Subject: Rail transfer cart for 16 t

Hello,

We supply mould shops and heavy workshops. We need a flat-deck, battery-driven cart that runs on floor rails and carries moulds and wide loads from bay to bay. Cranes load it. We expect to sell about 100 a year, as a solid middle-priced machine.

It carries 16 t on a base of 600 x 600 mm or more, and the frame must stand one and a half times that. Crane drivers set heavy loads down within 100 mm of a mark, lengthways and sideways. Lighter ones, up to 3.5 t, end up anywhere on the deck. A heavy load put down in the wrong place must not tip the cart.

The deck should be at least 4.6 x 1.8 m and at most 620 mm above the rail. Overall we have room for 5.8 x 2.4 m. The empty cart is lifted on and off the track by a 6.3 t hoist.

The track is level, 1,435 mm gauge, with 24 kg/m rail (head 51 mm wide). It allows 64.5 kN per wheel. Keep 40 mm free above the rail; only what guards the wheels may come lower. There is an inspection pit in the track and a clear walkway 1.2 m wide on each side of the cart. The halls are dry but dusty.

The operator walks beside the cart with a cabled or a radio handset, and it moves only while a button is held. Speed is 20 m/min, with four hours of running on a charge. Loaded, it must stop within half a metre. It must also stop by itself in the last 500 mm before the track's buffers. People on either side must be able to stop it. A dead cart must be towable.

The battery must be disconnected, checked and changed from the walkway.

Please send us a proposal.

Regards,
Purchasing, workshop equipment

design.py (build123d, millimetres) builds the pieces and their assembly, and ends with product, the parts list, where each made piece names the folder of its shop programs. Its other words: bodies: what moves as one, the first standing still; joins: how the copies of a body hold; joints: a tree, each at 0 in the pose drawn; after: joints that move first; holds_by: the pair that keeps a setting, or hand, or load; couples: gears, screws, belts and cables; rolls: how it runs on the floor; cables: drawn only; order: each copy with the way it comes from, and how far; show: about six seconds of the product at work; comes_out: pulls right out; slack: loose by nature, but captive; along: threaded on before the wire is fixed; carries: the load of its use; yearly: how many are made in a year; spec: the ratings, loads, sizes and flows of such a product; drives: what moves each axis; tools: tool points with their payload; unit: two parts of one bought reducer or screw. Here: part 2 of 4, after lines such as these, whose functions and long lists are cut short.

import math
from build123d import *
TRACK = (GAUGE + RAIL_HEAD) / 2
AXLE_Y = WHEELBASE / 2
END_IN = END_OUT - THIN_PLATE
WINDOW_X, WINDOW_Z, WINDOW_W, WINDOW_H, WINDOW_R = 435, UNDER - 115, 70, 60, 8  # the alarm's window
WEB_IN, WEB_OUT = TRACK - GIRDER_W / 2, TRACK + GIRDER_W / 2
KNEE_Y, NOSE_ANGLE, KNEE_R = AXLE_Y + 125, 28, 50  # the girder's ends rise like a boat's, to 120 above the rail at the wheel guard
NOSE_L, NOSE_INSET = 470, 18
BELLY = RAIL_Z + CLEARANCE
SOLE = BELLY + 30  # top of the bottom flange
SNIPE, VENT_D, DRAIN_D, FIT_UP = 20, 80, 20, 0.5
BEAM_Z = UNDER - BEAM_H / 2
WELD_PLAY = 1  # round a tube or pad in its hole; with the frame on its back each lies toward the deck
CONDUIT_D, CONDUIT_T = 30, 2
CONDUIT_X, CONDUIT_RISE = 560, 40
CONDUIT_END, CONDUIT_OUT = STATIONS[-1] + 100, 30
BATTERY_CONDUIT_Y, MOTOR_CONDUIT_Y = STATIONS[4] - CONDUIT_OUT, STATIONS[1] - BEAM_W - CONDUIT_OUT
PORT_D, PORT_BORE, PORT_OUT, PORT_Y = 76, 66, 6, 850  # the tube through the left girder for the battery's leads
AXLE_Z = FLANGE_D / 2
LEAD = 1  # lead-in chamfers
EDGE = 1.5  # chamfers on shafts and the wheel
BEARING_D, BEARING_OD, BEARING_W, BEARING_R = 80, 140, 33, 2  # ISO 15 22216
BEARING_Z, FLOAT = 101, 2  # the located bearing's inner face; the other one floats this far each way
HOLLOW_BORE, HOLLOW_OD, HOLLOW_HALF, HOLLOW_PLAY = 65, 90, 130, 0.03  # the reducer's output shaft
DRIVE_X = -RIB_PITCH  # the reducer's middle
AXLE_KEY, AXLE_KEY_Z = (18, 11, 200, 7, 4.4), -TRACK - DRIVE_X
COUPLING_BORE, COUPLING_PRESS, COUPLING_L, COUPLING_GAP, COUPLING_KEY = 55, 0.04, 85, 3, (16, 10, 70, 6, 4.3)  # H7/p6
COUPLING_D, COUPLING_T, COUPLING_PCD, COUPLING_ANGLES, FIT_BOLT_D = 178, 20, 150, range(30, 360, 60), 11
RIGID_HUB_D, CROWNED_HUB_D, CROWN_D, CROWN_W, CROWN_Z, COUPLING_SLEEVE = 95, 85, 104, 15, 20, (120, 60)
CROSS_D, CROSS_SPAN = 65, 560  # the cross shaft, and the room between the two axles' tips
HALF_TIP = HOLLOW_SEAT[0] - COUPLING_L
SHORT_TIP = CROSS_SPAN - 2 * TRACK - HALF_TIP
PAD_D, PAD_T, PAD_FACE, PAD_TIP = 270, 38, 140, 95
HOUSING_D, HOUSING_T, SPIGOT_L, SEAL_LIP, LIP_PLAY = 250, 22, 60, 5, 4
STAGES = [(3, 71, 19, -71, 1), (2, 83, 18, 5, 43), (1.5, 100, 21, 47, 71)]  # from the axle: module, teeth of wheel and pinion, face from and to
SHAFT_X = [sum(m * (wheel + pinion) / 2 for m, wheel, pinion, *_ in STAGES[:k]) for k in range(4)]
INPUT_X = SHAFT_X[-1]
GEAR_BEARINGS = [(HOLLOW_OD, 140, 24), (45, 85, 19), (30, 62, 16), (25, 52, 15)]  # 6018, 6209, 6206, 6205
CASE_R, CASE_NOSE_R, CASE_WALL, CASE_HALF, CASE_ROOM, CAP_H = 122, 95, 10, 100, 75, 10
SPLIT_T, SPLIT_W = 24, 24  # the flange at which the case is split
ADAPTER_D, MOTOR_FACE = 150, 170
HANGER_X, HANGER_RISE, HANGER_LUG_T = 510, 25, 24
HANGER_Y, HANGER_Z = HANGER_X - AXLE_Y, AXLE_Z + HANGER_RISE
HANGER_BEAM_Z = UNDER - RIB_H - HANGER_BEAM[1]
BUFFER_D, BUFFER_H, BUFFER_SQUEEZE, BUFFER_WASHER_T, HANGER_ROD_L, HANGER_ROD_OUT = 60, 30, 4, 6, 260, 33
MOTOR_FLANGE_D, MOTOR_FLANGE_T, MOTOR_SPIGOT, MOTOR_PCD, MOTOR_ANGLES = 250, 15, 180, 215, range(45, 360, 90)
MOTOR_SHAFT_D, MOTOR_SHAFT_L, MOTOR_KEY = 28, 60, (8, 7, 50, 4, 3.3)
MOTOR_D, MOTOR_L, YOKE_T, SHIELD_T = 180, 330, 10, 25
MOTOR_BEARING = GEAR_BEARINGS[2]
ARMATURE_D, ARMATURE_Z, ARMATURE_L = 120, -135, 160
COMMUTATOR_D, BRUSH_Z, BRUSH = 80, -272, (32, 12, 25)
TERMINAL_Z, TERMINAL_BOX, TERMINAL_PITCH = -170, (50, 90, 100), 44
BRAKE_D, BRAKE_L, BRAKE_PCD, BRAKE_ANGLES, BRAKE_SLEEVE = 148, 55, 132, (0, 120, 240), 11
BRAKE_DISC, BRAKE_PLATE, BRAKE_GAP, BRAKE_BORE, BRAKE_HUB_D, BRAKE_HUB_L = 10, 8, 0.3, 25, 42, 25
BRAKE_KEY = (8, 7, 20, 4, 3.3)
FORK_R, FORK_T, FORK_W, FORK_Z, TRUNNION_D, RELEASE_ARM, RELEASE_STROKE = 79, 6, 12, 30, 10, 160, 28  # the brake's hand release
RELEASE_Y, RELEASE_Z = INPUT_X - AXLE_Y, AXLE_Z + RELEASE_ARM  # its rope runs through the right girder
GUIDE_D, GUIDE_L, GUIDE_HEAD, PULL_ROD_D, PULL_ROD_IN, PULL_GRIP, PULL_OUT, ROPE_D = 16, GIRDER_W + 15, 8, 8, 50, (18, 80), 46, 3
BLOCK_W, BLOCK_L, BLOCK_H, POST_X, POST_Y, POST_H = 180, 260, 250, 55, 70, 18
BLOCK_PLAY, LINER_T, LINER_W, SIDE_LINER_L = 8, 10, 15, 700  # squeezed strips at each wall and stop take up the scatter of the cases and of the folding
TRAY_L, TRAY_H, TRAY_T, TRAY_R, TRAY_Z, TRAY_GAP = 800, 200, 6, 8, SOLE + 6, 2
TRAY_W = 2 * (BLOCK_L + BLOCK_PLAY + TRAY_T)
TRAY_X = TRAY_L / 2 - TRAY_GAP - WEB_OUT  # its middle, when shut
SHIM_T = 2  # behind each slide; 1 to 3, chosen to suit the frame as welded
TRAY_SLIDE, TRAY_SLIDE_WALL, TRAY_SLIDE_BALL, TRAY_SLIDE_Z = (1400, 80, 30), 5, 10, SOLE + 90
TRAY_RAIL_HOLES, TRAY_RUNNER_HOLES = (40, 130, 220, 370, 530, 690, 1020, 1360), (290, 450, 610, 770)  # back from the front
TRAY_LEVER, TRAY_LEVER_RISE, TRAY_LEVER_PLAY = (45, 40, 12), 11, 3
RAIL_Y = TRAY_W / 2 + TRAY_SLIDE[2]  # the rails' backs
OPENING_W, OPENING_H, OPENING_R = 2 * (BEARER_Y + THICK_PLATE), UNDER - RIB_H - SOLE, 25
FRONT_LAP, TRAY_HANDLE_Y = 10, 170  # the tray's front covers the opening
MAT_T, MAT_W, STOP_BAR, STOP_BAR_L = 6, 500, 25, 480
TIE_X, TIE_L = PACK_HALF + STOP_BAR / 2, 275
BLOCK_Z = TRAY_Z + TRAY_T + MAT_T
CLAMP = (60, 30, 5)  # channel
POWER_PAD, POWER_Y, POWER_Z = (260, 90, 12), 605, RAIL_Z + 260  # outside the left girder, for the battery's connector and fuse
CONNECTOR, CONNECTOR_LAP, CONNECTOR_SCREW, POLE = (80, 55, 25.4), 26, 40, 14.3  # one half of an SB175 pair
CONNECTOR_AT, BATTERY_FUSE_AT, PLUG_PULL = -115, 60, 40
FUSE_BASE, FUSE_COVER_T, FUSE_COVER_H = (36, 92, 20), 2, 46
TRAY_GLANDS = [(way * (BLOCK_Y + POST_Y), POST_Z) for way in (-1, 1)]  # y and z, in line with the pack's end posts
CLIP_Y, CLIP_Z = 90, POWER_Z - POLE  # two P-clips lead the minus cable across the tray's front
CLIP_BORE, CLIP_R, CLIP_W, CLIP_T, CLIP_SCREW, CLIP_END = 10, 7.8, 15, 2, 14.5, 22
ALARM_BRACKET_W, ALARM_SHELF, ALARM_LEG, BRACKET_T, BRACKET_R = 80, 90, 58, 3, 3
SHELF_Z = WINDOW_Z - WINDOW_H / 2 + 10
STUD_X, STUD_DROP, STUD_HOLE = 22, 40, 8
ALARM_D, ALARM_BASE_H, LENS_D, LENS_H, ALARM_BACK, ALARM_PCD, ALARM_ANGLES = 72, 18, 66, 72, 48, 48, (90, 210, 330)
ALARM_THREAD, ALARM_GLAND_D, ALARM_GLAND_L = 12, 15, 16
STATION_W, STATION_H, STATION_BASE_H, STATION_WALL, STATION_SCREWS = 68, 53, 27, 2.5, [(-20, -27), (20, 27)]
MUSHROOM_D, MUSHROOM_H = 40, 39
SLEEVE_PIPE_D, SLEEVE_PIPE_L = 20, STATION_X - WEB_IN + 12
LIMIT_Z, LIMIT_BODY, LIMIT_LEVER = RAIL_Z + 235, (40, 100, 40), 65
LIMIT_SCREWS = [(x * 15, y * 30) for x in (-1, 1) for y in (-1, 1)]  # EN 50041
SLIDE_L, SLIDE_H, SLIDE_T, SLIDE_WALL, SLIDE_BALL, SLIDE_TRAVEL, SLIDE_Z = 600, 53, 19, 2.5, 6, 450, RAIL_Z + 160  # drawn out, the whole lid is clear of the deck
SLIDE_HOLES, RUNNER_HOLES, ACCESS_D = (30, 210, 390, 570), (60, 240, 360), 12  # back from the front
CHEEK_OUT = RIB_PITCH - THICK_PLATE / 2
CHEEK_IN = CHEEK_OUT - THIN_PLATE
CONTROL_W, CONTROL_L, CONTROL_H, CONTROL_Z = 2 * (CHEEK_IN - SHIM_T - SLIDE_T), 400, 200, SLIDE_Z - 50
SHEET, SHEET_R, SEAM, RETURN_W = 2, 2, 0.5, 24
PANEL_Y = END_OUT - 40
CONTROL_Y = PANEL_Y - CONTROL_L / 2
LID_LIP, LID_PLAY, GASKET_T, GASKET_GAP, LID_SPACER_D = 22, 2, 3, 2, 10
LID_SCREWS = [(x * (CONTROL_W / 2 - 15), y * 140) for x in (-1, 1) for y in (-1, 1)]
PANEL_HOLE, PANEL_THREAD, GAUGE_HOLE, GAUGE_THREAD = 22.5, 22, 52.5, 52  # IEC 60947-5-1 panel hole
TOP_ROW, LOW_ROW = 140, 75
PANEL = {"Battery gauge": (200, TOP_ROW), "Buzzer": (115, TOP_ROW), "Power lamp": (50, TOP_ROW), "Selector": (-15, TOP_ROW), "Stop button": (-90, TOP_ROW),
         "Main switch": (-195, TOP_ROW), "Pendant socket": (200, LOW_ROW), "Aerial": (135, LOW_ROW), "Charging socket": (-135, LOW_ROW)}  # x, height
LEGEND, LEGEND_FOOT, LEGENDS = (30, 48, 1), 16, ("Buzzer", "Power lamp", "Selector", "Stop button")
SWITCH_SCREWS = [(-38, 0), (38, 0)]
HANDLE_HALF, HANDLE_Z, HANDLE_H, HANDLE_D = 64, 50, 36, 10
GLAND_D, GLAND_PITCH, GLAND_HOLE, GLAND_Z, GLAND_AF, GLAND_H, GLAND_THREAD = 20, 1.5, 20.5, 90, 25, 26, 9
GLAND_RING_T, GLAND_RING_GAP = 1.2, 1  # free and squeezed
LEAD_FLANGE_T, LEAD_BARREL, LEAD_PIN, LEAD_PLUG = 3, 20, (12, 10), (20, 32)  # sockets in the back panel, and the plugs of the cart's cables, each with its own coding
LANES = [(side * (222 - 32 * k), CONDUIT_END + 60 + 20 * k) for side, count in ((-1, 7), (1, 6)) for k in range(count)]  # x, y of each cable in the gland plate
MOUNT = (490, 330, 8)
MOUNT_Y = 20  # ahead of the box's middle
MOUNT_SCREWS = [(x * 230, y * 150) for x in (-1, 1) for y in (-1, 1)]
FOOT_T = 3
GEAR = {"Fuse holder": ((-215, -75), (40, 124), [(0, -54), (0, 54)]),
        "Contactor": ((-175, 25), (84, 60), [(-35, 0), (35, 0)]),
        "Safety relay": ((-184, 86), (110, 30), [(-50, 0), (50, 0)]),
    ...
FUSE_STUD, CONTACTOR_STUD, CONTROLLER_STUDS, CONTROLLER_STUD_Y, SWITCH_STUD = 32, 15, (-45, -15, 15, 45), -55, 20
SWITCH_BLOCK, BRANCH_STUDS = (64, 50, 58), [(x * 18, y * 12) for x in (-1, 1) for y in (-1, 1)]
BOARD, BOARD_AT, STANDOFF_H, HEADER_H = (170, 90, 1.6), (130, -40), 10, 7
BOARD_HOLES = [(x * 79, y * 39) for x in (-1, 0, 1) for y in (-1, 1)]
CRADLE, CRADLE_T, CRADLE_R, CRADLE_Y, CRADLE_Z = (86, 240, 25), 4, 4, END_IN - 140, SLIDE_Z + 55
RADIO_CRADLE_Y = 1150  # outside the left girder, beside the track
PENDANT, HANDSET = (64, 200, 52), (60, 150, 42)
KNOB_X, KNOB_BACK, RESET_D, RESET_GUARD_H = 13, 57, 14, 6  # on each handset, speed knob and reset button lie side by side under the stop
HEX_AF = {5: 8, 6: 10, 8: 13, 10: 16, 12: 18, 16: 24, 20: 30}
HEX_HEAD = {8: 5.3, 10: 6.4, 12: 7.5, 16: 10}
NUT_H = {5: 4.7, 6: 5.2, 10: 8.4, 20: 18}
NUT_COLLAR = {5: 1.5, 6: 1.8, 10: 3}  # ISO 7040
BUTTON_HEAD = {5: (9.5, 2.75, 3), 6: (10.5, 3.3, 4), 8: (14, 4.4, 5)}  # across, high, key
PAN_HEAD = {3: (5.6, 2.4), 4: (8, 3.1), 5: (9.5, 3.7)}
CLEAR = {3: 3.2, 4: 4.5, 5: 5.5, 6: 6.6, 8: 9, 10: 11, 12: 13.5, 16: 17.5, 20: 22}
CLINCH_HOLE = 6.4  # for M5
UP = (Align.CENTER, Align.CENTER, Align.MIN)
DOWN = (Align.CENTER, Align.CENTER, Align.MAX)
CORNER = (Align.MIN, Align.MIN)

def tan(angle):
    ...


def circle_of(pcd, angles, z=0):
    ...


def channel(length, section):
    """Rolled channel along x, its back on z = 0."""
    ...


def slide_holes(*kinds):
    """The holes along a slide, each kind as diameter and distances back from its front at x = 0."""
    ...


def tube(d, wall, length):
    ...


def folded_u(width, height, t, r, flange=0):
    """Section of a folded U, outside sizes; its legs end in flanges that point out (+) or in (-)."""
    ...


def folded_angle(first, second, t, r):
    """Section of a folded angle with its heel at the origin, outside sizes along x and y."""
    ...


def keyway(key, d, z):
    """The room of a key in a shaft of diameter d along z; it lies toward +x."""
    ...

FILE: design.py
# ---------------------------------------------------------------- Drive (bought units)
def case_outline(shrink):
    big, small = CASE_R - shrink, CASE_NOSE_R - shrink
    lean = Vector(0, 1).rotate(Axis.Z, -math.degrees(math.asin((big - small) / INPUT_X)))
    with BuildSketch() as outline:
        Circle(big)
        with Locations((INPUT_X, 0)):
            Circle(small)
        Polygon((big * lean.X, -big * lean.Y), (INPUT_X + small * lean.X, -small * lean.Y), (INPUT_X + small * lean.X, small * lean.Y), (big * lean.X, big * lean.Y), align=None)
    return outline.sketch


def make_reducer_case():
    split_l = INPUT_X + CASE_R + CASE_NOSE_R + 2 * SPLIT_W
    with BuildPart() as case:
        extrude(case_outline(0), amount=CASE_HALF, both=True)
        with BuildSketch(Plane.XZ):  # the flange between upper and lower half
            with Locations((split_l / 2 - CASE_R - SPLIT_W, 0)):
                RectangleRounded(split_l, 2 * (CASE_HALF + CAP_H / 2), SPLIT_W)
        extrude(amount=SPLIT_T / 2, both=True)
        with BuildSketch(Plane.XZ):  # its bolts
            with Locations((-CASE_R - SPLIT_W / 2, 0)), GridLocations(0, 60, 1, 3):
                RegularPolygon(8, 6, major_radius=False)
        extrude(amount=SPLIT_T / 2 + 8, both=True)
        for x, (d, outside, wide) in zip(SHAFT_X, GEAR_BEARINGS):  # bearing bosses and caps
            with Locations((x, 0, 0)):
                Cylinder(outside / 2 + 8, 2 * (CASE_HALF + CAP_H))
        with Locations((INPUT_X, 0, 0)):
            Cylinder(ADAPTER_D / 2, MOTOR_FACE, align=UP)
            with Locations((0, 0, MOTOR_FACE)):
                Cylinder(MOTOR_FLANGE_D / 2, 22, align=DOWN)
        with Locations(Location((HANGER_X, HANGER_RISE, 0), (90, 0, 0))):  # torque lug
            Cylinder(BUFFER_D / 2 + 8, HANGER_LUG_T)
            Box(HANGER_X - INPUT_X, BUFFER_D + 16, HANGER_LUG_T, align=(Align.MAX, Align.CENTER, Align.CENTER))
            Hole(CLEAR[20] / 2 + 2)
        with Locations(Location((0, CASE_R - 4, 0), (-90, 0, 0)), Location((SHAFT_X[2], -CASE_NOSE_R / 2 - 15, -CASE_HALF + 4), (180, 0, 0))):  # breather and drain plug
            Cylinder(12, 20, align=UP)
        extrude(case_outline(CASE_WALL), amount=CASE_ROOM, both=True, mode=Mode.SUBTRACT)
        for x, (d, outside, wide) in zip(SHAFT_X, GEAR_BEARINGS):
            with Locations((x, 0, 0)):
                Cylinder(outside / 2, 2 * (CASE_ROOM + wide), mode=Mode.SUBTRACT)
        Hole(HOLLOW_OD / 2 + 0.5)
        with Locations((INPUT_X, 0, MOTOR_FACE)):
            Cylinder(MOTOR_SPIGOT / 2, 5, align=DOWN, mode=Mode.SUBTRACT)
            Cylinder(MOTOR_SHAFT_D / 2 + 10, MOTOR_FACE - CASE_ROOM, align=DOWN, mode=Mode.SUBTRACT)
            with Locations(*circle_of(MOTOR_PCD, MOTOR_ANGLES)):
                Hole(12 / 2, 22)  # M12
    return case.part


def make_ball_bearing(bearing):
    """A closed ball bearing inside a bought unit; it stands on z = 0."""
    d, outside, wide = bearing
    ring = (outside - d) / 8
    with BuildPart() as race:
        add(tube(outside, (outside - d) / 2 - 0.02, wide))
        with Locations((0, 0, -wide + 1), (0, 0, wide - 1)):
            add(tube(outside - 2 * ring, 2 * ring, wide), mode=Mode.SUBTRACT)
    return race.part


def gear_shaft(k):
    """Shaft k of the reducer, counted from the axle, with its wheel and pinion."""
    d, _, wide = GEAR_BEARINGS[k]  # the gears are plain discs of their pitch diameter
    with BuildPart() as shaft:
        Cylinder(d / 2, 2 * (CASE_ROOM + wide - 1) if k else 2 * HOLLOW_HALF)
        Cylinder(d / 2 + 2, 2 * CASE_ROOM)  # shoulders for the bearings
        for stage, teeth in [(STAGES[j], 1 if j == k else 2) for j in (k, k - 1) if 0 <= j < 3]:
            with Locations((0, 0, stage[3])):
                Cylinder(stage[0] * stage[teeth] / 2 - 0.2, stage[4] - stage[3], align=UP)
    return shaft.part


def make_reducer_output():
    with BuildPart() as shaft:
        add(gear_shaft(0))
        Hole(HOLLOW_BORE / 2)
        chamfer([e for e in shaft.edges().filter_by(GeomType.CIRCLE) if e.radius < HOLLOW_BORE / 2 + 1], LEAD)
        Box(AXLE_KEY[0], HOLLOW_BORE / 2 + AXLE_KEY[4], 2 * HOLLOW_HALF, align=(Align.CENTER, Align.MIN, Align.CENTER), mode=Mode.SUBTRACT)
    return shaft.part


def make_reducer_third_shaft():
    return gear_shaft(1)


def make_reducer_second_shaft():
    return gear_shaft(2)


def make_reducer_input():
    foot, mouth = CASE_ROOM + GEAR_BEARINGS[3][2] + 1, MOTOR_FACE - 6
    with BuildPart() as shaft:
        add(gear_shaft(3))
        Cylinder(GEAR_BEARINGS[3][0] / 2, foot, align=UP)
        with Locations((0, 0, mouth)):
            Cylinder(MOTOR_SHAFT_D / 2 + 9, mouth - foot, align=DOWN)
            Cylinder(MOTOR_SHAFT_D / 2, MOTOR_SHAFT_L, align=DOWN, mode=Mode.SUBTRACT)
            Box(MOTOR_SHAFT_D / 2 + MOTOR_KEY[4], MOTOR_KEY[0], MOTOR_SHAFT_L, align=(Align.MAX, Align.CENTER, Align.MAX), mode=Mode.SUBTRACT)
    return shaft.part


def make_motor_stator():
    """The flange's face lies on z = 0, the shaft points to +z, the terminal box to +x."""
    bore = MOTOR_D / 2 - YOKE_T
    with BuildPart() as stator:
        Cylinder(MOTOR_D / 2, MOTOR_L, align=DOWN)
        Cylinder(MOTOR_FLANGE_D / 2, MOTOR_FLANGE_T, align=DOWN)
        Cylinder(MOTOR_SPIGOT / 2 - 0.02, 4, align=UP)
        with Locations((0, 0, BRUSH_Z)):
            Cylinder(MOTOR_D / 2 + 2, 2 * BRUSH[2])  # band over the brush openings
        with Locations((MOTOR_D / 2 + TERMINAL_BOX[0] / 2 - 12, 0, TERMINAL_Z)):
            Box(*TERMINAL_BOX)
            with Locations((TERMINAL_BOX[0] / 2, 0, -TERMINAL_PITCH / 2), (TERMINAL_BOX[0] / 2, 0, TERMINAL_PITCH / 2)):
                Cylinder(12, 40, rotation=(0, 90, 0))  # glands
        with Locations((0, 0, -MOTOR_L / 2)):
            Cylinder(bore, MOTOR_L - 2 * SHIELD_T, mode=Mode.SUBTRACT)
        with BuildSketch(Plane.XY.offset(ARMATURE_Z)):  # four poles
            Circle(bore + 1)
            Circle(ARMATURE_D / 2 + 1, mode=Mode.SUBTRACT)
            with PolarLocations(bore, 4):
                Rectangle(bore, 24, mode=Mode.SUBTRACT)
        extrude(amount=ARMATURE_L / 2, both=True)
        with Locations((0, 0, BRUSH_Z)), PolarLocations(COMMUTATOR_D / 2 + 3, 4, 45):  # brush holders
            Box(bore - COMMUTATOR_D / 2, BRUSH[1] + 6, BRUSH[2] + 6, align=(Align.MIN, Align.CENTER, Align.CENTER))
            Box(BRUSH[0] - 2.9, *BRUSH[1:], align=(Align.MIN, Align.CENTER, Align.CENTER), mode=Mode.SUBTRACT)
        with Locations((0, 0, -MOTOR_L / 2)):
            Cylinder(MOTOR_BEARING[1] / 2, MOTOR_L - 2 * (SHIELD_T - MOTOR_BEARING[2]), mode=Mode.SUBTRACT)
        Hole(MOTOR_BEARING[0] / 2 + 0.5)
        with Locations(*circle_of(MOTOR_PCD, MOTOR_ANGLES)):
            Hole(CLEAR[12] / 2, MOTOR_FLANGE_T)
        with Locations(*circle_of(BRAKE_PCD, BRAKE_ANGLES, -MOTOR_L)):
            Cylinder(6 / 2, 14, align=UP, mode=Mode.SUBTRACT)  # M6
    return stator.part


MOTOR_KEY_Z, BRAKE_KEY_Z = MOTOR_SHAFT_L / 2 + 2, -MOTOR_L - BRAKE_HUB_L / 2


def make_motor_armature():
    with BuildPart() as armature:
        Cylinder(MOTOR_BEARING[0] / 2, MOTOR_L, align=DOWN)
        Cylinder(MOTOR_SHAFT_D / 2, MOTOR_SHAFT_L, align=UP)
        with Locations((0, 0, -MOTOR_L)):
            Cylinder(BRAKE_BORE / 2, BRAKE_HUB_L + 5, align=DOWN)
        ends = armature.edges().filter_by(GeomType.CIRCLE).sort_by(Axis.Z)
        chamfer([ends[0], ends[-1]], LEAD)
        with Locations((0, 0, ARMATURE_Z)):
            Cylinder(ARMATURE_D / 2, ARMATURE_L)
            Cylinder(ARMATURE_D / 2 - 8, ARMATURE_L + 50)  # winding heads
        with Locations((0, 0, BRUSH_Z)):
            Cylinder(COMMUTATOR_D / 2, BRUSH[2] + 20)
        add(keyway(MOTOR_KEY, MOTOR_SHAFT_D, MOTOR_KEY_Z), rotation=(0, 0, 180), mode=Mode.SUBTRACT)
        add(keyway(BRAKE_KEY, BRAKE_BORE, BRAKE_KEY_Z), mode=Mode.SUBTRACT)
    return armature.part


def make_motor_brush():
    with BuildPart() as brush:
        Box(*BRUSH, align=(Align.MIN, Align.CENTER, Align.CENTER))
    return brush.part


def make_brake_body():
    low = BRAKE_DISC + BRAKE_PLATE + BRAKE_GAP
    with BuildPart() as body:
        with Locations((0, 0, BRAKE_L)):
            Cylinder(BRAKE_D / 2, BRAKE_L - low, align=DOWN)
        chamfer(body.edges().group_by(Axis.Z)[-1], EDGE)
        with Locations((0, 0, FORK_Z)):  # the hand release's trunnions
            Cylinder(TRUNNION_D / 2, 2 * (FORK_R + FORK_T + 2), rotation=(0, 90, 0))
        Hole(BRAKE_HUB_D / 2 + 0.5)
        with Locations(*circle_of(BRAKE_PCD, BRAKE_ANGLES)):
            Cylinder(BRAKE_SLEEVE / 2, low, align=UP)
            Hole(CLEAR[6] / 2)
    return body.part


def make_brake_plate():
    with BuildPart() as plate:
        with BuildSketch(Plane.XY.offset(BRAKE_DISC)):
            Circle(BRAKE_D / 2)
            Circle(BRAKE_HUB_D / 2 + 0.5, mode=Mode.SUBTRACT)
            with Locations(*circle_of(BRAKE_PCD, BRAKE_ANGLES)):
                Circle(BRAKE_SLEEVE / 2 + 0.2, mode=Mode.SUBTRACT)
        extrude(amount=BRAKE_PLATE)
    return plate.part


def make_brake_disc():
    with BuildPart() as disc:
        Cylinder((BRAKE_PCD - BRAKE_SLEEVE) / 2 - 1, BRAKE_DISC, align=UP)
        Cylinder(BRAKE_HUB_D / 2, BRAKE_HUB_L, align=UP)
        Hole(BRAKE_BORE / 2)
        Box(BRAKE_BORE / 2 + BRAKE_KEY[4], BRAKE_KEY[0], BRAKE_HUB_L, align=(Align.MIN, Align.CENTER, Align.MIN), mode=Mode.SUBTRACT)
    return disc.part


def make_brake_lever():
    """The hand release's fork, about its trunnions; its arm points to +y."""
    outside = FORK_R + FORK_T
    with BuildPart() as lever:  # the two bolts by which it draws the brake's plate back are left out
        with BuildSketch():
            Circle(outside)
            Rectangle(FORK_W, RELEASE_ARM + FORK_W / 2, align=(Align.CENTER, Align.MIN))
            Circle(FORK_R, mode=Mode.SUBTRACT)
            Rectangle(2 * outside, outside, align=(Align.CENTER, Align.MAX), mode=Mode.SUBTRACT)
        extrude(amount=FORK_W / 2, both=True)
        with GridLocations(FORK_R + outside - 1, 0, 2, 1):
            Cylinder(TRUNNION_D, FORK_T + 2, rotation=(0, 90, 0))
        Cylinder(TRUNNION_D / 2 + 0.1, 3 * outside, rotation=(0, 90, 0), mode=Mode.SUBTRACT)
        with Locations((0, RELEASE_ARM)):
            Hole(ROPE_D / 2 + 0.5)
    return lever.part


def make_release_guide():
    """Its head bears on z = 0."""
    with BuildPart() as guide:
        add(make_rod(GUIDE_D, GUIDE_L))
        add(hexagon(GUIDE_D, GUIDE_HEAD))
        Hole(PULL_ROD_D / 2 + 0.1)
    return guide.part


def make_release_handle():
    with BuildPart() as handle:
        with Locations((0, 0, PULL_OUT)):
            Cylinder(PULL_GRIP[0] / 2, PULL_GRIP[1], rotation=(0, 90, 0))
        fillet(handle.edges().filter_by(GeomType.CIRCLE), 5)
        with Locations((0, 0, PULL_OUT)):
            Cylinder(PULL_ROD_D / 2, PULL_OUT + PULL_ROD_IN, align=DOWN)
        with Locations((0, 0, GUIDE_HEAD)):
            Cylinder(GUIDE_D / 2, 6, align=UP)  # it rests on the guide's head
    return handle.part


def coupling_hub(d):
    """A keyed hub that stands on z = 0."""
    with BuildPart() as hub:
        add(tube(d, (d - COUPLING_BORE) / 2, COUPLING_L))
        chamfer(hub.edges().filter_by(GeomType.CIRCLE), LEAD)
        Box(COUPLING_BORE / 2 + COUPLING_KEY[4], COUPLING_KEY[0], COUPLING_L, align=(Align.MIN, Align.CENTER, Align.MIN), mode=Mode.SUBTRACT)
    return hub.part


def bolted_flange(bore):
    with BuildPart() as flange:
        add(tube(COUPLING_D, (COUPLING_D - bore) / 2, COUPLING_T))
        with Locations(*circle_of(COUPLING_PCD, COUPLING_ANGLES, COUPLING_T)):
            Hole(FIT_BOLT_D / 2)
    return flange.part


def make_coupling_flange():
    """The rigid half of a gear coupling. Fitted bolts centre it and it has no pilot, so that the cross shaft drops out between the axles."""
    with BuildPart() as flange:
        add(coupling_hub(RIGID_HUB_D))
        add(bolted_flange(CROWNED_HUB_D))
    return flange.part


def make_coupling_hub():
    with BuildPart() as hub:  # its crowned teeth are a plain ring
        add(coupling_hub(CROWNED_HUB_D))
        with Locations((0, 0, CROWN_Z - CROWN_W / 2)):
            add(tube(CROWN_D, (CROWN_D - CROWNED_HUB_D) / 2, CROWN_W))
    return hub.part


def make_coupling_sleeve():
    (outside, long), bore, lip = COUPLING_SLEEVE, CROWN_D + 0.1, CROWNED_HUB_D + 2
    with BuildPart() as sleeve:
        add(tube(outside, (outside - lip) / 2, long))
        chamfer(sleeve.edges().group_by(Axis.Z)[-1], EDGE)
        add(bolted_flange(bore))
        Cylinder(bore / 2, long - 10, align=UP, mode=Mode.SUBTRACT)
    return sleeve.part


def make_hanger_buffer():
    with BuildPart() as buffer:
        add(tube(BUFFER_D, (BUFFER_D - 20.5) / 2, BUFFER_H))
        fillet([e for e in buffer.edges().filter_by(GeomType.CIRCLE) if e.radius > BUFFER_D / 2 - 1], 3)
    return buffer.part


def make_buffer_washer():
    return tube(BUFFER_D, (BUFFER_D - CLEAR[20]) / 2, BUFFER_WASHER_T)


# ---------------------------------------------------------------- Battery
TRAY_SCREW_X = [x - WEB_OUT - TRAY_X for x in TRAY_RUNNER_HOLES]


def make_battery_tray():
    with BuildPart() as tray:
        with BuildSketch(Plane.YZ):
            add(folded_u(TRAY_W, TRAY_H, TRAY_T, TRAY_R))
        extrude(amount=TRAY_L / 2, both=True)
        with BuildSketch(Plane.XZ), Locations(*[(x, TRAY_SLIDE_Z - TRAY_Z) for x in TRAY_SCREW_X]):
            Circle(6 / 2)  # M6
        extrude(amount=TRAY_W, both=True, mode=Mode.SUBTRACT)
    return tray.part


def make_tray_front():
    """Its x runs along the cart, and its y is the height above the floor."""
    _, high, thick = TRAY_LEVER
    with BuildPart() as plate:
        with BuildSketch():
            with Locations((0, SOLE + OPENING_H / 2)):
                RectangleRounded(OPENING_W + 2 * FRONT_LAP, OPENING_H + 2 * FRONT_LAP, OPENING_R + FRONT_LAP)
            with Locations((0, TRAY_SLIDE_Z)), GridLocations(2 * (RAIL_Y - TRAY_LEVER_RISE) - thick, 0, 2, 1):  # for the slides' levers
                RectangleRounded(thick + 2 * TRAY_LEVER_PLAY, high + 2 * TRAY_LEVER_PLAY, TRAY_LEVER_PLAY, mode=Mode.SUBTRACT)
        extrude(amount=TRAY_T)
        with Locations(*TRAY_GLANDS):
            Hole(GLAND_D / 2)  # M20 x 1.5
        with Locations((0, TRAY_SLIDE_Z)), GridLocations(2 * TRAY_HANDLE_Y, 0, 2, 1), GridLocations(2 * HANDLE_HALF, 0, 2, 1):
            Hole(CLEAR[5] / 2)
        with Locations((0, CLIP_Z - CLIP_SCREW)), GridLocations(2 * CLIP_Y, 0, 2, 1):
            Hole(CLEAR[6] / 2)
    return plate.part


def make_cable_clip():
    with BuildPart() as clip:  # band and rubber lining are one solid
        with BuildSketch(Plane.XZ):
            Rectangle(CLIP_END, CLIP_T, align=CORNER)
            with Locations((0, CLIP_R)):
                Circle(CLIP_R)
                Circle(CLIP_BORE / 2, mode=Mode.SUBTRACT)
        extrude(amount=CLIP_W / 2, both=True)
        with Locations((CLIP_SCREW, 0, CLIP_T)):
            Hole(6.4 / 2)
    return clip.part


def make_tray_stop():
    with BuildPart() as bar:
        Box(STOP_BAR, STOP_BAR_L, STOP_BAR, align=UP)
        Hole(10 / 2)  # M10
    return bar.part


def make_battery_mat():
    with BuildPart() as mat:
        Box(4 * BLOCK_W, MAT_W, MAT_T, align=UP)
    return mat.part


def make_liner(length):
    with BuildPart() as strip:
        Box(length, LINER_W, LINER_T, align=UP)
    return strip.part


def make_battery_clamp():
    with BuildPart() as bar:
        add(channel(TRAY_L, CLAMP))
        with GridLocations(2 * TIE_X, 0, 2, 1):
            Hole(CLEAR[10] / 2)
    return bar.part


def make_battery():
    with BuildPart() as block:
        with BuildSketch():
            RectangleRounded(BLOCK_W, BLOCK_L, 8)
        extrude(amount=BLOCK_H)
        chamfer(block.edges().group_by(Axis.Z)[-1], 3)
        with Locations((-POST_X, -POST_Y, BLOCK_H), (POST_X, -POST_Y, BLOCK_H)):  # minus, plus
            Cylinder(11, POST_H, align=UP)
        with Locations((0, 10, BLOCK_H)), GridLocations(POST_X, 0, 3, 1):  # cell valves
            Cylinder(14, 3, align=UP)
    return block.part


def make_connector_half():
    """Both halves are alike; their noses lap about x = 0, and the leads leave toward +x."""
    long, wide, high = CONNECTOR
    with BuildPart() as half:
        with Locations((-CONNECTOR_LAP / 2, 0, 0)):
            Box(long, wide, high, align=(Align.MIN, Align.CENTER, Align.MIN))
        fillet(half.edges().filter_by(Axis.X), 4)
        with Locations((0, 0, high / 2)):
            Box(CONNECTOR_LAP, wide, high, align=UP, mode=Mode.SUBTRACT)
        with Locations((CONNECTOR_SCREW, 0, high)), GridLocations(0, 2 * POLE, 1, 2):
            Hole(CLEAR[6] / 2)
    return half.part


# ---------------------------------------------------------------- Control drawer
def make_control_box():
    with BuildPart() as box:
        with BuildSketch(Plane.XZ):
            add(folded_u(CONTROL_W, CONTROL_H, SHEET, SHEET_R, -RETURN_W))
        extrude(amount=CONTROL_L / 2 - SHEET, both=True)
        with BuildSketch(Plane.YZ):
            with Locations(*[(CONTROL_L / 2 - y, SLIDE_Z - CONTROL_Z) for y in RUNNER_HOLES]):
                Circle(CLINCH_HOLE / 2)
        extrude(amount=CONTROL_W, both=True, mode=Mode.SUBTRACT)
        with Locations(*[(x, y + MOUNT_Y, 0) for x, y in MOUNT_SCREWS]):
            Hole(CLEAR[5] / 2, SHEET)
        with Locations(*[(x, y, CONTROL_H) for x, y in LID_SCREWS]):
            Hole(CLINCH_HOLE / 2, SHEET)
    return box.part


def box_end(holes):
    """An end wall of the control box, with holes given by x, height and diameter."""
    with BuildPart() as wall:
        with BuildSketch():
            RectangleRounded(CONTROL_W, CONTROL_H, SHEET_R + SHEET, align=(Align.CENTER, Align.MIN))
        extrude(amount=SHEET)
        for x, z, d in holes:
            with Locations((x, z)):
                Hole(d / 2)
    return wall.part


def make_front_panel():
    devices = [(*at, GAUGE_HOLE if name == "Battery gauge" else PANEL_HOLE) for name, at in PANEL.items()]
    screws = [(x, HANDLE_Z) for x in (-HANDLE_HALF, HANDLE_HALF)] + [(PANEL["Main switch"][0] + x, TOP_ROW) for x, _ in SWITCH_SCREWS]
    return box_end(devices + [(*at, CLEAR[5]) for at in screws])


def make_back_panel():
    return box_end([(x, GLAND_Z, GLAND_HOLE) for x, _ in LANES])


LID_L = CONTROL_L + 2 * (LID_PLAY + SHEET)


def make_control_lid():
    """It lies on its back."""
    with BuildPart() as lid:
        with BuildSketch(Plane.YZ):
            add(folded_u(LID_L, LID_LIP, SHEET, SHEET_R))
        extrude(amount=CONTROL_W / 2, both=True)
        with Locations(*LID_SCREWS):
            Hole(CLEAR[5] / 2)
    return lid.part


def make_lid_gasket():
    with BuildPart() as gasket:
        with BuildSketch():
            Rectangle(CONTROL_W, CONTROL_L)
            RectangleRounded(CONTROL_W - 2 * RETURN_W, CONTROL_L - RETURN_W, 10, mode=Mode.SUBTRACT)
            with Locations(*LID_SCREWS):
                Circle(LID_SPACER_D / 2, mode=Mode.SUBTRACT)
        extrude(amount=GASKET_T)
    return gasket.part


GEAR_SCREWS = [(x + dx, y + dy) for (x, y), _, holes in GEAR.values() for dx, dy in holes]
STANDOFFS = [(BOARD_AT[0] + x, BOARD_AT[1] + y) for x, y in BOARD_HOLES]


def make_mounting_plate():
    with BuildPart() as plate:
        with BuildSketch():
            RectangleRounded(*MOUNT[:2], 6)
        extrude(amount=MOUNT[2])
        for d, places in ((5, MOUNT_SCREWS), (4, GEAR_SCREWS), (3, STANDOFFS)):  # tapped
            with Locations(*places):
                Hole(d / 2)
    return plate.part


def make_relay_board():
    with BuildPart() as board:
        with BuildSketch():
            Rectangle(*BOARD[:2])
            with Locations(*BOARD_HOLES):
                Circle(CLEAR[3] / 2, mode=Mode.SUBTRACT)
        extrude(amount=BOARD[2])
    return board.part


def foot(name):
    """The plate by which a piece of switchgear is screwed down."""
    _, size, holes = GEAR[name]
    with BuildPart() as plate:
        with BuildSketch():
            RectangleRounded(*size, 3)
            with Locations(*holes):
                Circle(CLEAR[4] / 2, mode=Mode.SUBTRACT)
        extrude(amount=FOOT_T)
    return plate.part


def make_fuse_holder():
    with BuildPart() as holder:
        add(foot("Fuse holder"))
        Box(*FUSE_BASE, align=UP)
        with GridLocations(0, 2 * FUSE_STUD, 1, 2):
            Cylinder(7, 40, align=UP)
        with Locations((0, 0, 22)):  # the strip fuse
            Box(20, 2 * FUSE_STUD, 2, align=UP)
            Box(22, 36, 9, align=UP)
    return holder.part


def make_fuse_cover():
    """It clips over the holder's base."""
    wide, long, _ = FUSE_BASE
    with BuildPart() as lid:
        with Locations((0, 0, FOOT_T)):
            Box(wide + 2 * FUSE_COVER_T, long + 2 * FUSE_COVER_T, FUSE_COVER_H, align=UP)
            fillet(lid.edges().group_by(Axis.Z)[-1], FUSE_COVER_T)
            Box(wide, long, FUSE_COVER_H - FUSE_COVER_T, align=UP, mode=Mode.SUBTRACT)
            Box(14, 2 * long, FUSE_COVER_H - 3 * FUSE_COVER_T, align=UP, mode=Mode.SUBTRACT)  # the cables' ways
    return lid.part


def make_safety_relay():
    with BuildPart() as relay:
        add(foot("Safety relay"))
        Box(88, 22.5, 66, align=UP)
        Box(56, 22.5, 80, align=UP)  # its terminals lie on top
    return relay.part


def make_branch_fuses():
    with BuildPart() as block:
        add(foot("Branch fuses"))
        Box(54, 38, 24, align=UP)
        with Locations(*BRANCH_STUDS):
            Cylinder(5, 34, align=UP)
        with GridLocations(12, 0, 2, 1):  # two blade fuses
            Box(5, 19, 32, align=UP)
    return block.part


def make_contactor():
    with BuildPart() as contactor:
        add(foot("Contactor"))
        Cylinder(24, 42, align=UP)
        with Locations((0, 0, 42)):
            Box(46, 58, 24, align=UP)
        with GridLocations(0, 2 * CONTACTOR_STUD, 1, 2):
            Cylinder(7, 80, align=UP)
        with Locations((0, 30, 20)):
            Box(18, 20, 10, align=UP)  # coil plug
    return contactor.part


def make_motor_controller():
    with BuildPart() as controller:
        add(foot("Motor controller"))
        Box(126, 148, 48, align=UP)
        fillet(controller.edges().group_by(Axis.Z)[-1], 6)
        with Locations(*[(x, CONTROLLER_STUD_Y, 0) for x in CONTROLLER_STUDS]):  # B+, B-, M1, M2
            Cylinder(8, 66, align=UP)
        with Locations((20, 50, 0)):
            Box(44, 16, 60, align=UP)  # logic plug
    return controller.part


def make_converter():
    with BuildPart() as converter:
        add(foot("Converter"))
        Box(72, 80, 34, align=UP)
        with Locations((0, 0, 26)), GridLocations(8, 0, 8, 1):
            Box(4, 44, 8, align=UP, mode=Mode.SUBTRACT)  # cooling ribs
        with GridLocations(0, 64, 1, 2):
            Box(40, 12, 42, align=UP)  # plugs
    return converter.part


def make_receiver():
    with BuildPart() as receiver:
        add(foot("Receiver"))
        Box(96, 80, 36, align=UP)
        fillet(receiver.edges().group_by(Axis.Z)[-1], 5)
        with Locations((0, -24, 0)), GridLocations(30, 0, 3, 1):
            Cylinder(6, 42, align=UP)  # sockets for aerial, outputs and supply
    return receiver.part


def make_terminal_rail():
    with BuildPart() as rail:  # IEC 60715 rail, 35 wide
        add(foot("Terminal rail"))
        Box(168, 27, 8, align=UP)
        with Locations((0, 0, 8)), GridLocations(7, 0, 24, 1):
            Box(6.4, 42, 22, align=UP)
            Box(6.4, 24, 38, align=UP)
    return rail.part


def panel_head(shape, barrel, d=PANEL_THREAD):
    """A panel device: shape is its half outline in front of the panel, barrel its threaded length behind."""
    with BuildPart() as head:
        with BuildSketch(Plane.XZ):
            Polygon((0, -barrel), (d / 2, -barrel), (d / 2, 0), *shape, (0, shape[-1][1]), align=None)
        revolve(axis=Axis.Z)
    return head.part


def mushroom(d):
    with BuildPart() as button:
        Cylinder(15, 11, align=UP)
        Cylinder(9, MUSHROOM_H, align=UP)
        with Locations((0, 0, MUSHROOM_H)):
            Cylinder(d / 2, 18, align=DOWN)
        fillet(button.edges().group_by(Axis.Z)[-1], 9)
    return button.part

def make_battery_gauge():
    return panel_head([(30, 0), (30, 3), (27, 5), (23, 5), (23, 3)], 35, GAUGE_THREAD)


def make_pilot_device():
    return panel_head([(14.5, 0), (14.5, 8), (12, 14), (8, 15)], 38)


def make_aerial():
    return panel_head([(15, 0), (15, 8), (8, 12), (6, 36), (4, 38)], 20)


def make_socket():
    with BuildPart() as socket:
        add(panel_head([(15, 0), (15, 3), (11, 3), (11, 10)], 24))
        with Locations((0, 0, 10)):
            Cylinder(8, 10, align=DOWN, mode=Mode.SUBTRACT)
        with Locations((0, 8, 0)):
            Box(3, 4, 10, align=UP)  # key
    return socket.part


def make_charging_cap():
    with BuildPart() as cap:
        Cylinder(14, 12, align=UP)
        fillet(cap.edges().group_by(Axis.Z)[-1], 3)
        Cylinder(11, 7, align=UP, mode=Mode.SUBTRACT)
    return cap.part


def make_lead_socket():
    with BuildPart() as socket:
        add(panel_head([(GLAND_AF / 2, 0), (GLAND_AF / 2, LEAD_FLANGE_T)], LEAD_BARREL, GLAND_D))
        with Locations((0, 0, LEAD_FLANGE_T)):
            Cylinder(LEAD_PIN[0] / 2, LEAD_PIN[1], align=DOWN, mode=Mode.SUBTRACT)
            with Locations((0, LEAD_PIN[0] / 2)):
                Box(3, 4, LEAD_PIN[1], align=DOWN)  # key
    return socket.part


def make_lead_plug():
    with BuildPart() as plug:
        Cylinder(LEAD_PIN[0] / 2, LEAD_PIN[1], align=DOWN)
        with Locations((0, LEAD_PIN[0] / 2)):
            Box(3.2, 4.2, LEAD_PIN[1], align=DOWN, mode=Mode.SUBTRACT)
        Cylinder(LEAD_PLUG[0] / 2, LEAD_PLUG[1], align=UP)
        chamfer(plug.edges().group_by(Axis.Z)[-1], 3)
    return plug.part


def make_legend_plate():
    wide, high, thick = LEGEND
    with BuildPart() as plate:
        with BuildSketch():
            with Locations((0, high / 2 - LEGEND_FOOT)):
                RectangleRounded(wide, high, 2)
            Circle(PANEL_HOLE / 2, mode=Mode.SUBTRACT)
        extrude(amount=thick)
        with Locations((0, high - LEGEND_FOOT - 8, thick)):  # the label's holder
            Box(wide - 2, 12, thick, align=UP)
    return plate.part


def make_pendant_plug():
    with BuildPart() as plug:
        Cylinder(8, 10, align=UP)
        with Locations((0, 8, 0)):
            Box(3.2, 4.2, 10, align=UP, mode=Mode.SUBTRACT)
        with Locations((0, 0, 10)):
            Cylinder(12, 26, align=UP)
        with Locations(Location((0, 0, 26), (90, 0, 0))):
            Cylinder(7, 28, align=UP)
    return plug.part


def make_selector():
    with BuildPart() as selector:
        add(panel_head([(15, 0), (15, 9), (11, 9), (11, 14)], 14))
        with Locations((0, -4, 14)):
            Box(7, 32, 14, align=UP)
        fillet(selector.edges().group_by(Axis.Z)[-1], 2)
    return selector.part


def make_stop_button(d=MUSHROOM_D):
    with BuildPart() as button:
        add(mushroom(d))
        Cylinder(PANEL_THREAD / 2, 14, align=DOWN)
    return button.part


def make_contact_block(size=(30, 40, 45)):
    """Screws on a panel device's barrel from behind the panel."""
    with BuildPart() as block:
        Cylinder(14.5, 12, align=DOWN)
        with Locations((0, 0, -12)):
            Box(size[0], size[1], size[2] - 12, align=DOWN)
        Cylinder(PANEL_THREAD / 2, 13, align=DOWN, mode=Mode.SUBTRACT)
    return block.part


def make_switch_contacts():
    with BuildPart() as block:
        with BuildSketch():  # its two screws keep it from turning
            SlotCenterToCenter(2 * SWITCH_SCREWS[1][0], 14)
            Circle(PANEL_THREAD / 2, mode=Mode.SUBTRACT)
            with Locations(*SWITCH_SCREWS):
                Circle(5 / 2, mode=Mode.SUBTRACT)  # M5
        extrude(amount=-12)
        add(make_contact_block(SWITCH_BLOCK))
        with Locations((0, 0, -SWITCH_BLOCK[2])), GridLocations(2 * SWITCH_STUD, 0, 2, 1):
            Cylinder(7, 15, align=DOWN)
    return block.part


def make_ring_nut(d):
    with BuildPart() as nut:
        with BuildSketch():
            RegularPolygon(d / 2 + 3, 6 if d < 30 else 12, major_radius=False)
            Circle(d / 2, mode=Mode.SUBTRACT)
        extrude(amount=-6)
    return nut.part


def make_cable_gland():
    with BuildPart() as gland:
        Cylinder(11.5, GLAND_H, align=UP)
        fillet(gland.edges().group_by(Axis.Z)[-1], 5)
        for z, high in ((0, 5.5), (6.5, 10)):
            with BuildSketch(Plane.XY.offset(z)):
                RegularPolygon(GLAND_AF / 2, 6, major_radius=False)
            extrude(amount=high)
        Cylinder(GLAND_D / 2, GLAND_THREAD, align=DOWN)
        Hole(5.5)
    return gland.part


def make_handle():
    with BuildPart() as handle:
        with BuildLine(Plane.XZ):
            FilletPolyline((-HANDLE_HALF, 0), (-HANDLE_HALF, HANDLE_H - HANDLE_D / 2), (HANDLE_HALF, HANDLE_H - HANDLE_D / 2), (HANDLE_HALF, 0), radius=12)
        with BuildSketch(), Locations((-HANDLE_HALF, 0)):
            Circle(HANDLE_D / 2)
        sweep()
        with GridLocations(2 * HANDLE_HALF, 0, 2, 1):
            Cylinder(8, 8, align=UP)
            Cylinder(5 / 2, 12, align=UP, mode=Mode.SUBTRACT)  # M5
    return handle.part


def slide_rail(length, high, thick, wall, ball, holes):
    """Its back lies on z = 0 and its front end at x = 0."""
    leg = ball - 1
    with BuildPart() as rail:
        with BuildSketch(Plane.YZ):
            Rectangle(high, thick - 2, align=(Align.CENTER, Align.MIN))
            with Locations((0, wall)):
                Rectangle(high - 2 * leg, thick, align=(Align.CENTER, Align.MIN), mode=Mode.SUBTRACT)
            with Locations((0, ball + leg)), GridLocations(high - 2 * ball, 0, 2, 1):
                Circle(ball / 2 + 0.05, mode=Mode.SUBTRACT)  # the balls' tracks
        extrude(amount=-length)
        extrude(holes, amount=thick, mode=Mode.SUBTRACT)
    return rail.part


def slide_runner(length, high, thick, wall, ball, holes):
    leg, wide = ball - 1, high - 2.5 * ball
    with BuildPart() as runner:
        with BuildSketch(Plane.YZ):
            with Locations((0, ball)):
                Rectangle(wide, thick - ball, align=(Align.CENTER, Align.MIN))
                Rectangle(wide - 2 * leg, thick - ball - wall, align=(Align.CENTER, Align.MIN), mode=Mode.SUBTRACT)
            with Locations((0, ball + leg)), GridLocations(high - 2 * ball, 0, 2, 1):
                Circle(ball / 2)  # each row of balls is one bar
        extrude(amount=-length)
        extrude(holes, amount=thick, mode=Mode.SUBTRACT)
    return runner.part


def make_slide_rail():
    return slide_rail(SLIDE_L, SLIDE_H, SLIDE_T, SLIDE_WALL, SLIDE_BALL, slide_holes((CLEAR[5], SLIDE_HOLES), (ACCESS_D, RUNNER_HOLES)))


def make_slide_runner():
    return slide_runner(SLIDE_L, SLIDE_H, SLIDE_T, SLIDE_WALL, SLIDE_BALL, slide_holes((CLEAR[5], RUNNER_HOLES), (ACCESS_D, SLIDE_HOLES)))


def make_tray_rail():
    return slide_rail(*TRAY_SLIDE, TRAY_SLIDE_WALL, TRAY_SLIDE_BALL, slide_holes((CLEAR[8], TRAY_RAIL_HOLES), (ACCESS_D, TRAY_RUNNER_HOLES)))


def make_tray_runner():
    return slide_runner(*TRAY_SLIDE, TRAY_SLIDE_WALL, TRAY_SLIDE_BALL, slide_holes((CLEAR[6], TRAY_RUNNER_HOLES), (BUTTON_HEAD[8][0] + 2, TRAY_RAIL_HOLES)))


def make_slide_lever(size=(30, 22, 11), rise=7):
    with BuildPart() as lever:
        with Locations((0, 0, rise)):
            Box(*size, align=(Align.MIN, Align.CENTER, Align.MIN))
        fillet(lever.edges().group_by(Axis.X)[-1], 4)
    return lever.part


def handset(size, keys):
    wide, long, high = size
    with BuildPart() as unit:
        with BuildSketch():
            RectangleRounded(wide, long, 14)
        extrude(amount=high)
        fillet(unit.edges().group_by(Axis.Z)[-1], 6)
        with Locations((0, long / 2 - 28, high)):
            Cylinder(15, 16, align=UP)  # stop
        with Locations((-KNOB_X, long / 2 - KNOB_BACK, high)):
            Cone(10, 8, 12, align=UP)  # speed knob
        with Locations((KNOB_X, long / 2 - KNOB_BACK, high)):
            add(tube(RESET_D + 5, 2, RESET_GUARD_H))  # the reset button's guard
        with Locations((0, -20, high)), GridLocations(26, 32, 2, keys // 2):
            Cylinder(9, 4, align=UP)
    return unit.part


def make_reset_button():
    with BuildPart() as button:
        Cylinder(RESET_D / 2, RESET_GUARD_H - 1, align=UP)
        fillet(button.edges().group_by(Axis.Z)[-1], 1.5)
    return button.part


def make_pendant():
    return handset(PENDANT, 6)


def make_radio_handset():
    return handset(HANDSET, 4)


# ---------------------------------------------------------------- Alarms, stop stations, limit switches
def make_alarm_bracket():
    """It lies on its shelf; x runs away from the end plate."""
    with BuildPart() as bracket:
        with BuildSketch(Plane.XZ):
            add(folded_angle(ALARM_SHELF, ALARM_LEG, BRACKET_T, BRACKET_R))
        extrude(amount=ALARM_BRACKET_W / 2, both=True)
        with Locations((ALARM_BACK, 0, 0)):
            Hole(ALARM_GLAND_D / 2 + 1)
            with Locations(*circle_of(ALARM_PCD, ALARM_ANGLES)):
                Hole(CLEAR[4] / 2)
        with Locations(*[Location((0, y, STUD_DROP), (0, 90, 0)) for y in (-STUD_X, STUD_X)]):
            Hole(STUD_HOLE / 2, BRACKET_T)
    return bracket.part


def make_alarm_base():
    with BuildPart() as base:
        Cylinder(ALARM_D / 2, ALARM_BASE_H, align=UP)
        chamfer(base.edges().group_by(Axis.Z)[-1], 2)
        with Locations((0, 0, ALARM_BASE_H / 2)), PolarLocations(ALARM_D / 2, 12):
            Box(4, 8, 6, mode=Mode.SUBTRACT)  # sound slots
        with Locations(*circle_of(ALARM_PCD, [-a for a in ALARM_ANGLES])):
            Cylinder(4 / 2, ALARM_THREAD, align=UP, mode=Mode.SUBTRACT)  # M4
        Cylinder(ALARM_GLAND_D / 2, ALARM_GLAND_L, align=DOWN)  # its own cable gland
    return base.part


def make_alarm_lens():
    with BuildPart() as lens:
        Cylinder(LENS_D / 2, LENS_H, align=UP)
        fillet(lens.edges().group_by(Axis.Z)[-1], 14)
        with BuildSketch(Plane.XZ):
            with Locations((LENS_D / 2, LENS_H / 2 - 6)), GridLocations(0, 8, 1, 6):
                RegularPolygon(1.5, 4)
        revolve(axis=Axis.Z, mode=Mode.SUBTRACT)
    return lens.part


def make_weld_stud():
    with BuildPart() as stud:
        Cylinder(6 / 2, 16, align=UP)
        Cylinder(7.5 / 2, 1, align=UP)
    return stud.part


def station_shell(high):
    """Half of a stop station's box, open toward +z."""
    with BuildPart() as shell:
        with BuildSketch():
            RectangleRounded(STATION_W, STATION_W, 5)
        extrude(amount=high)
        with BuildSketch(Plane.XY.offset(STATION_WALL)):
            RectangleRounded(STATION_W - 2 * STATION_WALL, STATION_W - 2 * STATION_WALL, 3)
        extrude(amount=high, mode=Mode.SUBTRACT)
    return shell.part


def make_station_base():
    with BuildPart() as base:
        add(station_shell(STATION_BASE_H))
        with Locations(*[(x * way, y) for x, y in STATION_SCREWS for way in (-1, 1)]):
            Hole(CLEAR[4] / 2)
        Hole(SLEEVE_PIPE_D / 2 - CONDUIT_T)  # the knock-out in its back
    return base.part


def make_station_lid():
    with BuildPart() as lid:
        add(station_shell(STATION_H - STATION_BASE_H))
        fillet(lid.edges().group_by(Axis.Z)[0], 2)
        Box(30, 36, STATION_H - STATION_BASE_H + 10, align=UP)  # contact block
    return lid.part


def make_station_button():
    return mushroom(MUSHROOM_D)


def make_limit_switch():
    """Its back lies on z = 0, y points up."""
    wide, high, deep = LIMIT_BODY
    with BuildPart() as switch:
        Box(wide, high, deep, align=UP)
        fillet(switch.edges().filter_by(Axis.Z), 4)
        with Locations((0, -high / 2 - 15, 4)):
            Box(30, 30, deep - 4, align=UP)  # head
        with Locations(Location((0, high / 2, deep / 2), (-90, 0, 0))):
            Cylinder(10, 22, align=UP)  # gland
        with Locations(*LIMIT_SCREWS):
            Hole(CLEAR[5] / 2)
    return switch.part


def make_limit_lever():
    with BuildPart() as lever:
        Cylinder(9, 10, align=UP)
        with BuildSketch(Plane.XY.offset(4)):
            with Locations((0, -LIMIT_LEVER / 2)):
                SlotCenterToCenter(LIMIT_LEVER, 14, rotation=90)
        extrude(amount=4)
        with Locations((0, -LIMIT_LEVER, 8)):
            Cylinder(11, 9, align=UP)  # roller
    return lever.part


# ---------------------------------------------------------------- Fasteners
def hexagon(d, high):
    with BuildPart() as head:
        Cylinder(HEX_AF[d] / math.sqrt(3), high, align=UP)
        chamfer(head.edges().filter_by(GeomType.CIRCLE), 0.075 * HEX_AF[d])
        with BuildSketch():
            RegularPolygon(HEX_AF[d] / 2, 6, major_radius=False)
        extrude(amount=high, mode=Mode.INTERSECT)
    return head.part


def make_rod(d, length):
    with BuildPart() as rod:
        Cylinder(d / 2, length, align=DOWN)
        chamfer(rod.edges().group_by(Axis.Z)[0], min(0.6, 0.12 * d))
    return rod.part


def make_hex_bolt(d, length):
    with BuildPart() as bolt:
        add(make_rod(d, length))
        add(hexagon(d, HEX_HEAD[d]))
    return bolt.part


def make_fit_bolt():
    with BuildPart() as bolt:
        add(make_hex_bolt(10, 55))
        Cylinder(FIT_BOLT_D / 2, 2 * COUPLING_T - 3, align=DOWN)
    return bolt.part


def make_cap_screw(d, length):
    with BuildPart() as screw:
        add(make_rod(d, length))
        Cylinder({5: 8.5, 6: 10}[d] / 2, d, align=UP)
        with BuildSketch(Plane.XY.offset(d)):
            RegularPolygon((d - 1) / 2, 6, major_radius=False)
        extrude(amount=-0.55 * d, mode=Mode.SUBTRACT)
    return screw.part


def make_button_screw(d, length):
    wide, high, key = BUTTON_HEAD[d]
    crown, rim = (0.65 * key, high), (wide / 2, 0.15 * high)
    with BuildPart() as screw:
        with BuildSketch(Plane.XZ):
            with BuildLine():
                Polyline(crown, (0, high), (0, 0), (wide / 2, 0), rim)
                RadiusArc(rim, crown, -d)
            make_face()
        revolve(axis=Axis.Z)
        add(make_rod(d, length))
        with BuildSketch(Plane.XY.offset(high)):
            RegularPolygon(key / 2, 6, major_radius=False)
        extrude(amount=-0.6 * high, mode=Mode.SUBTRACT)
    return screw.part


def make_pan_screw(d, length):
    wide, high = PAN_HEAD[d]
    with BuildPart() as screw:
        Cylinder(wide / 2, high, align=UP)
        fillet(screw.edges().group_by(Axis.Z)[-1], high / 2)
        add(make_rod(d, length))
        with Locations((0, 0, high), Location((0, 0, high), (0, 0, 90))):
            Box(0.9 * d, 0.2 * d, high / 2, align=DOWN, mode=Mode.SUBTRACT)
    return screw.part


def make_nut(d):
    with BuildPart() as nut:
        add(hexagon(d, NUT_H[d]))
        Hole(d / 2)
    return nut.part


def make_nylon_insert_nut(d):
    with BuildPart() as nut:
        add(hexagon(d, NUT_H[d]))
        with Locations((0, 0, NUT_H[d])):
            Cone(0.47 * HEX_AF[d], 0.4 * HEX_AF[d], NUT_COLLAR[d], align=UP)
        Hole(d / 2)
    return nut.part


def make_washer(bore, outside, thick):
    return tube(outside, (outside - bore) / 2, thick)


def make_clinch_nut():
    with BuildPart() as nut:
        Cylinder(8.7 / 2, 2, align=UP)
        Cylinder(CLINCH_HOLE / 2, 0.9, align=DOWN)
        Hole(5 / 2)
    return nut.part


def make_standoff():
    with BuildPart() as standoff:
        with BuildSketch():
            RegularPolygon(5.5 / 2, 6, major_radius=False)
        extrude(amount=STANDOFF_H)
        Cylinder(3 / 2, 6, align=DOWN)
        with Locations((0, 0, STANDOFF_H)):
            Hole(3 / 2, 7)
    return standoff.part


# ---------------------------------------------------------------- Places
X, Y, Z = Vector(1, 0, 0), Vector(0, 1, 0), Vector(0, 0, 1)
FLIP = Rot(180, 0, 0)
TURNS = [Rot(0, 0, 0), Rot(0, 0, 180)]  # the right side, or the far end, and its twin
WAYS = (-1, 1)  # the near end and the far end


def place(origin, x, z):
    return Plane(origin=origin, x_dir=x, z_dir=z).location


def twice(*places):
    return [turn * at for turn in TURNS for at in places]


def up(places, z):
    return [at * Pos(0, 0, z) for at in places]


def spread(places, points, z=0):
    return [at * Pos(*point[:2], z) for at in places for point in points]


def lay(piece, places):
    return [at * piece for at in places]


NOSE_SLOPE = (END_IN - FIT_UP - KNEE_Y) / math.cos(math.radians(NOSE_ANGLE)) + NOSE_INSET * tan(NOSE_ANGLE)  # from the knee to the nose plate's tip
NOSES = [Pos(side * TRACK, way * KNEE_Y, BELLY) * Rot(0, 0, way * 90) * Rot(0, -NOSE_ANGLE, 0) * Pos(NOSE_SLOPE, 0, NOSE_INSET) for side in (1, -1) for way in WAYS]
PORT = place((-WEB_OUT - PORT_OUT, PORT_Y, POWER_Z), Y, X)
AXLES = [(side, y) for y in (-AXLE_Y, AXLE_Y) for side in (1, -1)]  # driven right and left, idle right and left
HUBS = [place((side * TRACK, y, AXLE_Z), Z, side * X) for side, y in AXLES]
SEATS = HUBS + [hub * FLIP for hub in HUBS]  # the four outer ones, then the four inner ones
PADS = up(SEATS, PAD_FACE)
COVERS = up(PADS, HOUSING_T)
BEARINGS = up(SEATS[:4], BEARING_Z + BEARING_W / 2) + up(SEATS[4:], BEARING_Z + FLOAT + BEARING_W / 2)
CONDUITS = [(side * CONDUIT_X, y, BEAM_Z + WELD_PLAY + row * CONDUIT_RISE) for side, y, row in ((1, -CONDUIT_END, 1), (-1, BATTERY_CONDUIT_Y, -1), (-1, MOTOR_CONDUIT_Y, 1))]
COUPLINGS = [hub * Pos(0, 0, tip) * FLIP for hub, tip in zip(HUBS, (SHORT_TIP, HALF_TIP))]  # z points to the cross shaft
CROSS_SHAFT = COUPLINGS[0] * Pos(0, 0, CROSS_SPAN / 2)
COUPLING_BOLTS = spread(COUPLINGS, circle_of(COUPLING_PCD, COUPLING_ANGLES))
REDUCER = place((DRIVE_X, -AXLE_Y, AXLE_Z), Y, X)
SHAFTS = [REDUCER * Pos(x, 0, 0) for x in SHAFT_X]
MOTOR = SHAFTS[3] * Pos(0, 0, MOTOR_FACE) * FLIP
BRAKE = MOTOR * Pos(0, 0, -MOTOR_L) * FLIP
FORK = BRAKE * Pos(0, 0, FORK_Z)
RELEASE = place((WEB_OUT, RELEASE_Y, RELEASE_Z), Y, X)
LUG_FACES = up([Pos(DRIVE_X, HANGER_Y, HANGER_Z), Pos(DRIVE_X, HANGER_Y, HANGER_Z) * FLIP], HANGER_LUG_T / 2)
BUFFER_WASHERS = up(LUG_FACES, BUFFER_H - BUFFER_SQUEEZE)
BUFFER_NUTS = up(BUFFER_WASHERS, BUFFER_WASHER_T)
HANGER = Pos(DRIVE_X, HANGER_Y, HANGER_BEAM_Z)
TRAY = Pos(TRAY_X, 0, 0)
TRAY_SLIDES = [place((-WEB_OUT, way * RAIL_Y, TRAY_SLIDE_Z), -X, -way * Y) for way in WAYS]
TIES = [TRAY * Pos(side * TIE_X, 0, BLOCK_Z + BLOCK_H + CLAMP[2]) for side in WAYS]
FRONT_X = TRAY_X - TRAY_L / 2 - TRAY_T
TRAY_HANDLES = [place((FRONT_X, way * TRAY_HANDLE_Y, TRAY_SLIDE_Z), Y, -X) for way in WAYS]
CLIPS = [place((FRONT_X, way * CLIP_Y, CLIP_Z), -Z, -X) for way in WAYS]
ON_POWER_PAD = place((-WEB_OUT - POWER_PAD[2], POWER_Y, POWER_Z), Y, -X)
SOCKET = ON_POWER_PAD * Pos(CONNECTOR_AT, 0, 0)
BATTERY_PLUG = SOCKET * Pos(0, 0, CONNECTOR[2]) * Rot(0, 180, 0)
BATTERY_FUSE = ON_POWER_PAD * Pos(BATTERY_FUSE_AT, -POLE, 0) * Rot(0, 0, -90)
BOX = Pos(0, CONTROL_Y, CONTROL_Z)
LID = BOX * Pos(0, 0, CONTROL_H + GASKET_GAP + SHEET)
MOUNT_TOP = BOX * Pos(0, MOUNT_Y, SHEET + MOUNT[2])
ON_MOUNT = {name: MOUNT_TOP * Pos(*at) for name, (at, _, _) in GEAR.items()}
ON_BOARD = MOUNT_TOP * Pos(*BOARD_AT, STANDOFF_H)
ON_PANEL = {name: place((x, PANEL_Y, CONTROL_Z + z), -X, Y) for name, (x, z) in PANEL.items()}
ON_LEGEND = {name: ON_PANEL[name] * Pos(0, 0, LEGEND[2]) for name in LEGENDS}
BEHIND = {name: at * Pos(0, 0, -SHEET) for name, at in ON_PANEL.items()}
RING_NUTS = ("Buzzer", "Power lamp", "Pendant socket", "Aerial", "Charging socket")
ON_BACK = [place((x, PANEL_Y - CONTROL_L, CONTROL_Z + GLAND_Z), X, -Y) for x, _ in LANES]
LEAD_SOCKETS = up(ON_BACK, GLAND_RING_GAP)
LEAD_PLUGS = up(LEAD_SOCKETS, LEAD_FLANGE_T)
HANDLE = place((0, PANEL_Y, CONTROL_Z + HANDLE_Z), X, Y)
SLIDES = [place((side * (CHEEK_IN - SHIM_T), PANEL_Y, SLIDE_Z), Y, -side * X) for side in (1, -1)]
RUNNER_SCREWS = spread(SLIDES, [(-x, 0) for x in RUNNER_HOLES], SLIDE_T)
CRADLES = [Pos(CHEEK_OUT + CRADLE[0] / 2, CRADLE_Y, CRADLE_Z), Pos(-WEB_OUT - CRADLE[0] / 2, RADIO_CRADLE_Y, CRADLE_Z)]
RESETS = [at * Pos(KNOB_X, long / 2 - KNOB_BACK, CRADLE_T + high) for at, (_, long, high) in zip(CRADLES, (PENDANT, HANDSET))]
SHELVES = [place((WINDOW_X, way * END_IN, SHELF_Z), -way * Y, -Z) for way in WAYS]
ALARMS = [shelf * Pos(ALARM_BACK, 0, 0) * FLIP for shelf in SHELVES]
STUDS = [place((WINDOW_X + x, way * END_IN, SHELF_Z - STUD_DROP), X, -way * Y) for way in WAYS for x in (-STUD_X, STUD_X)]
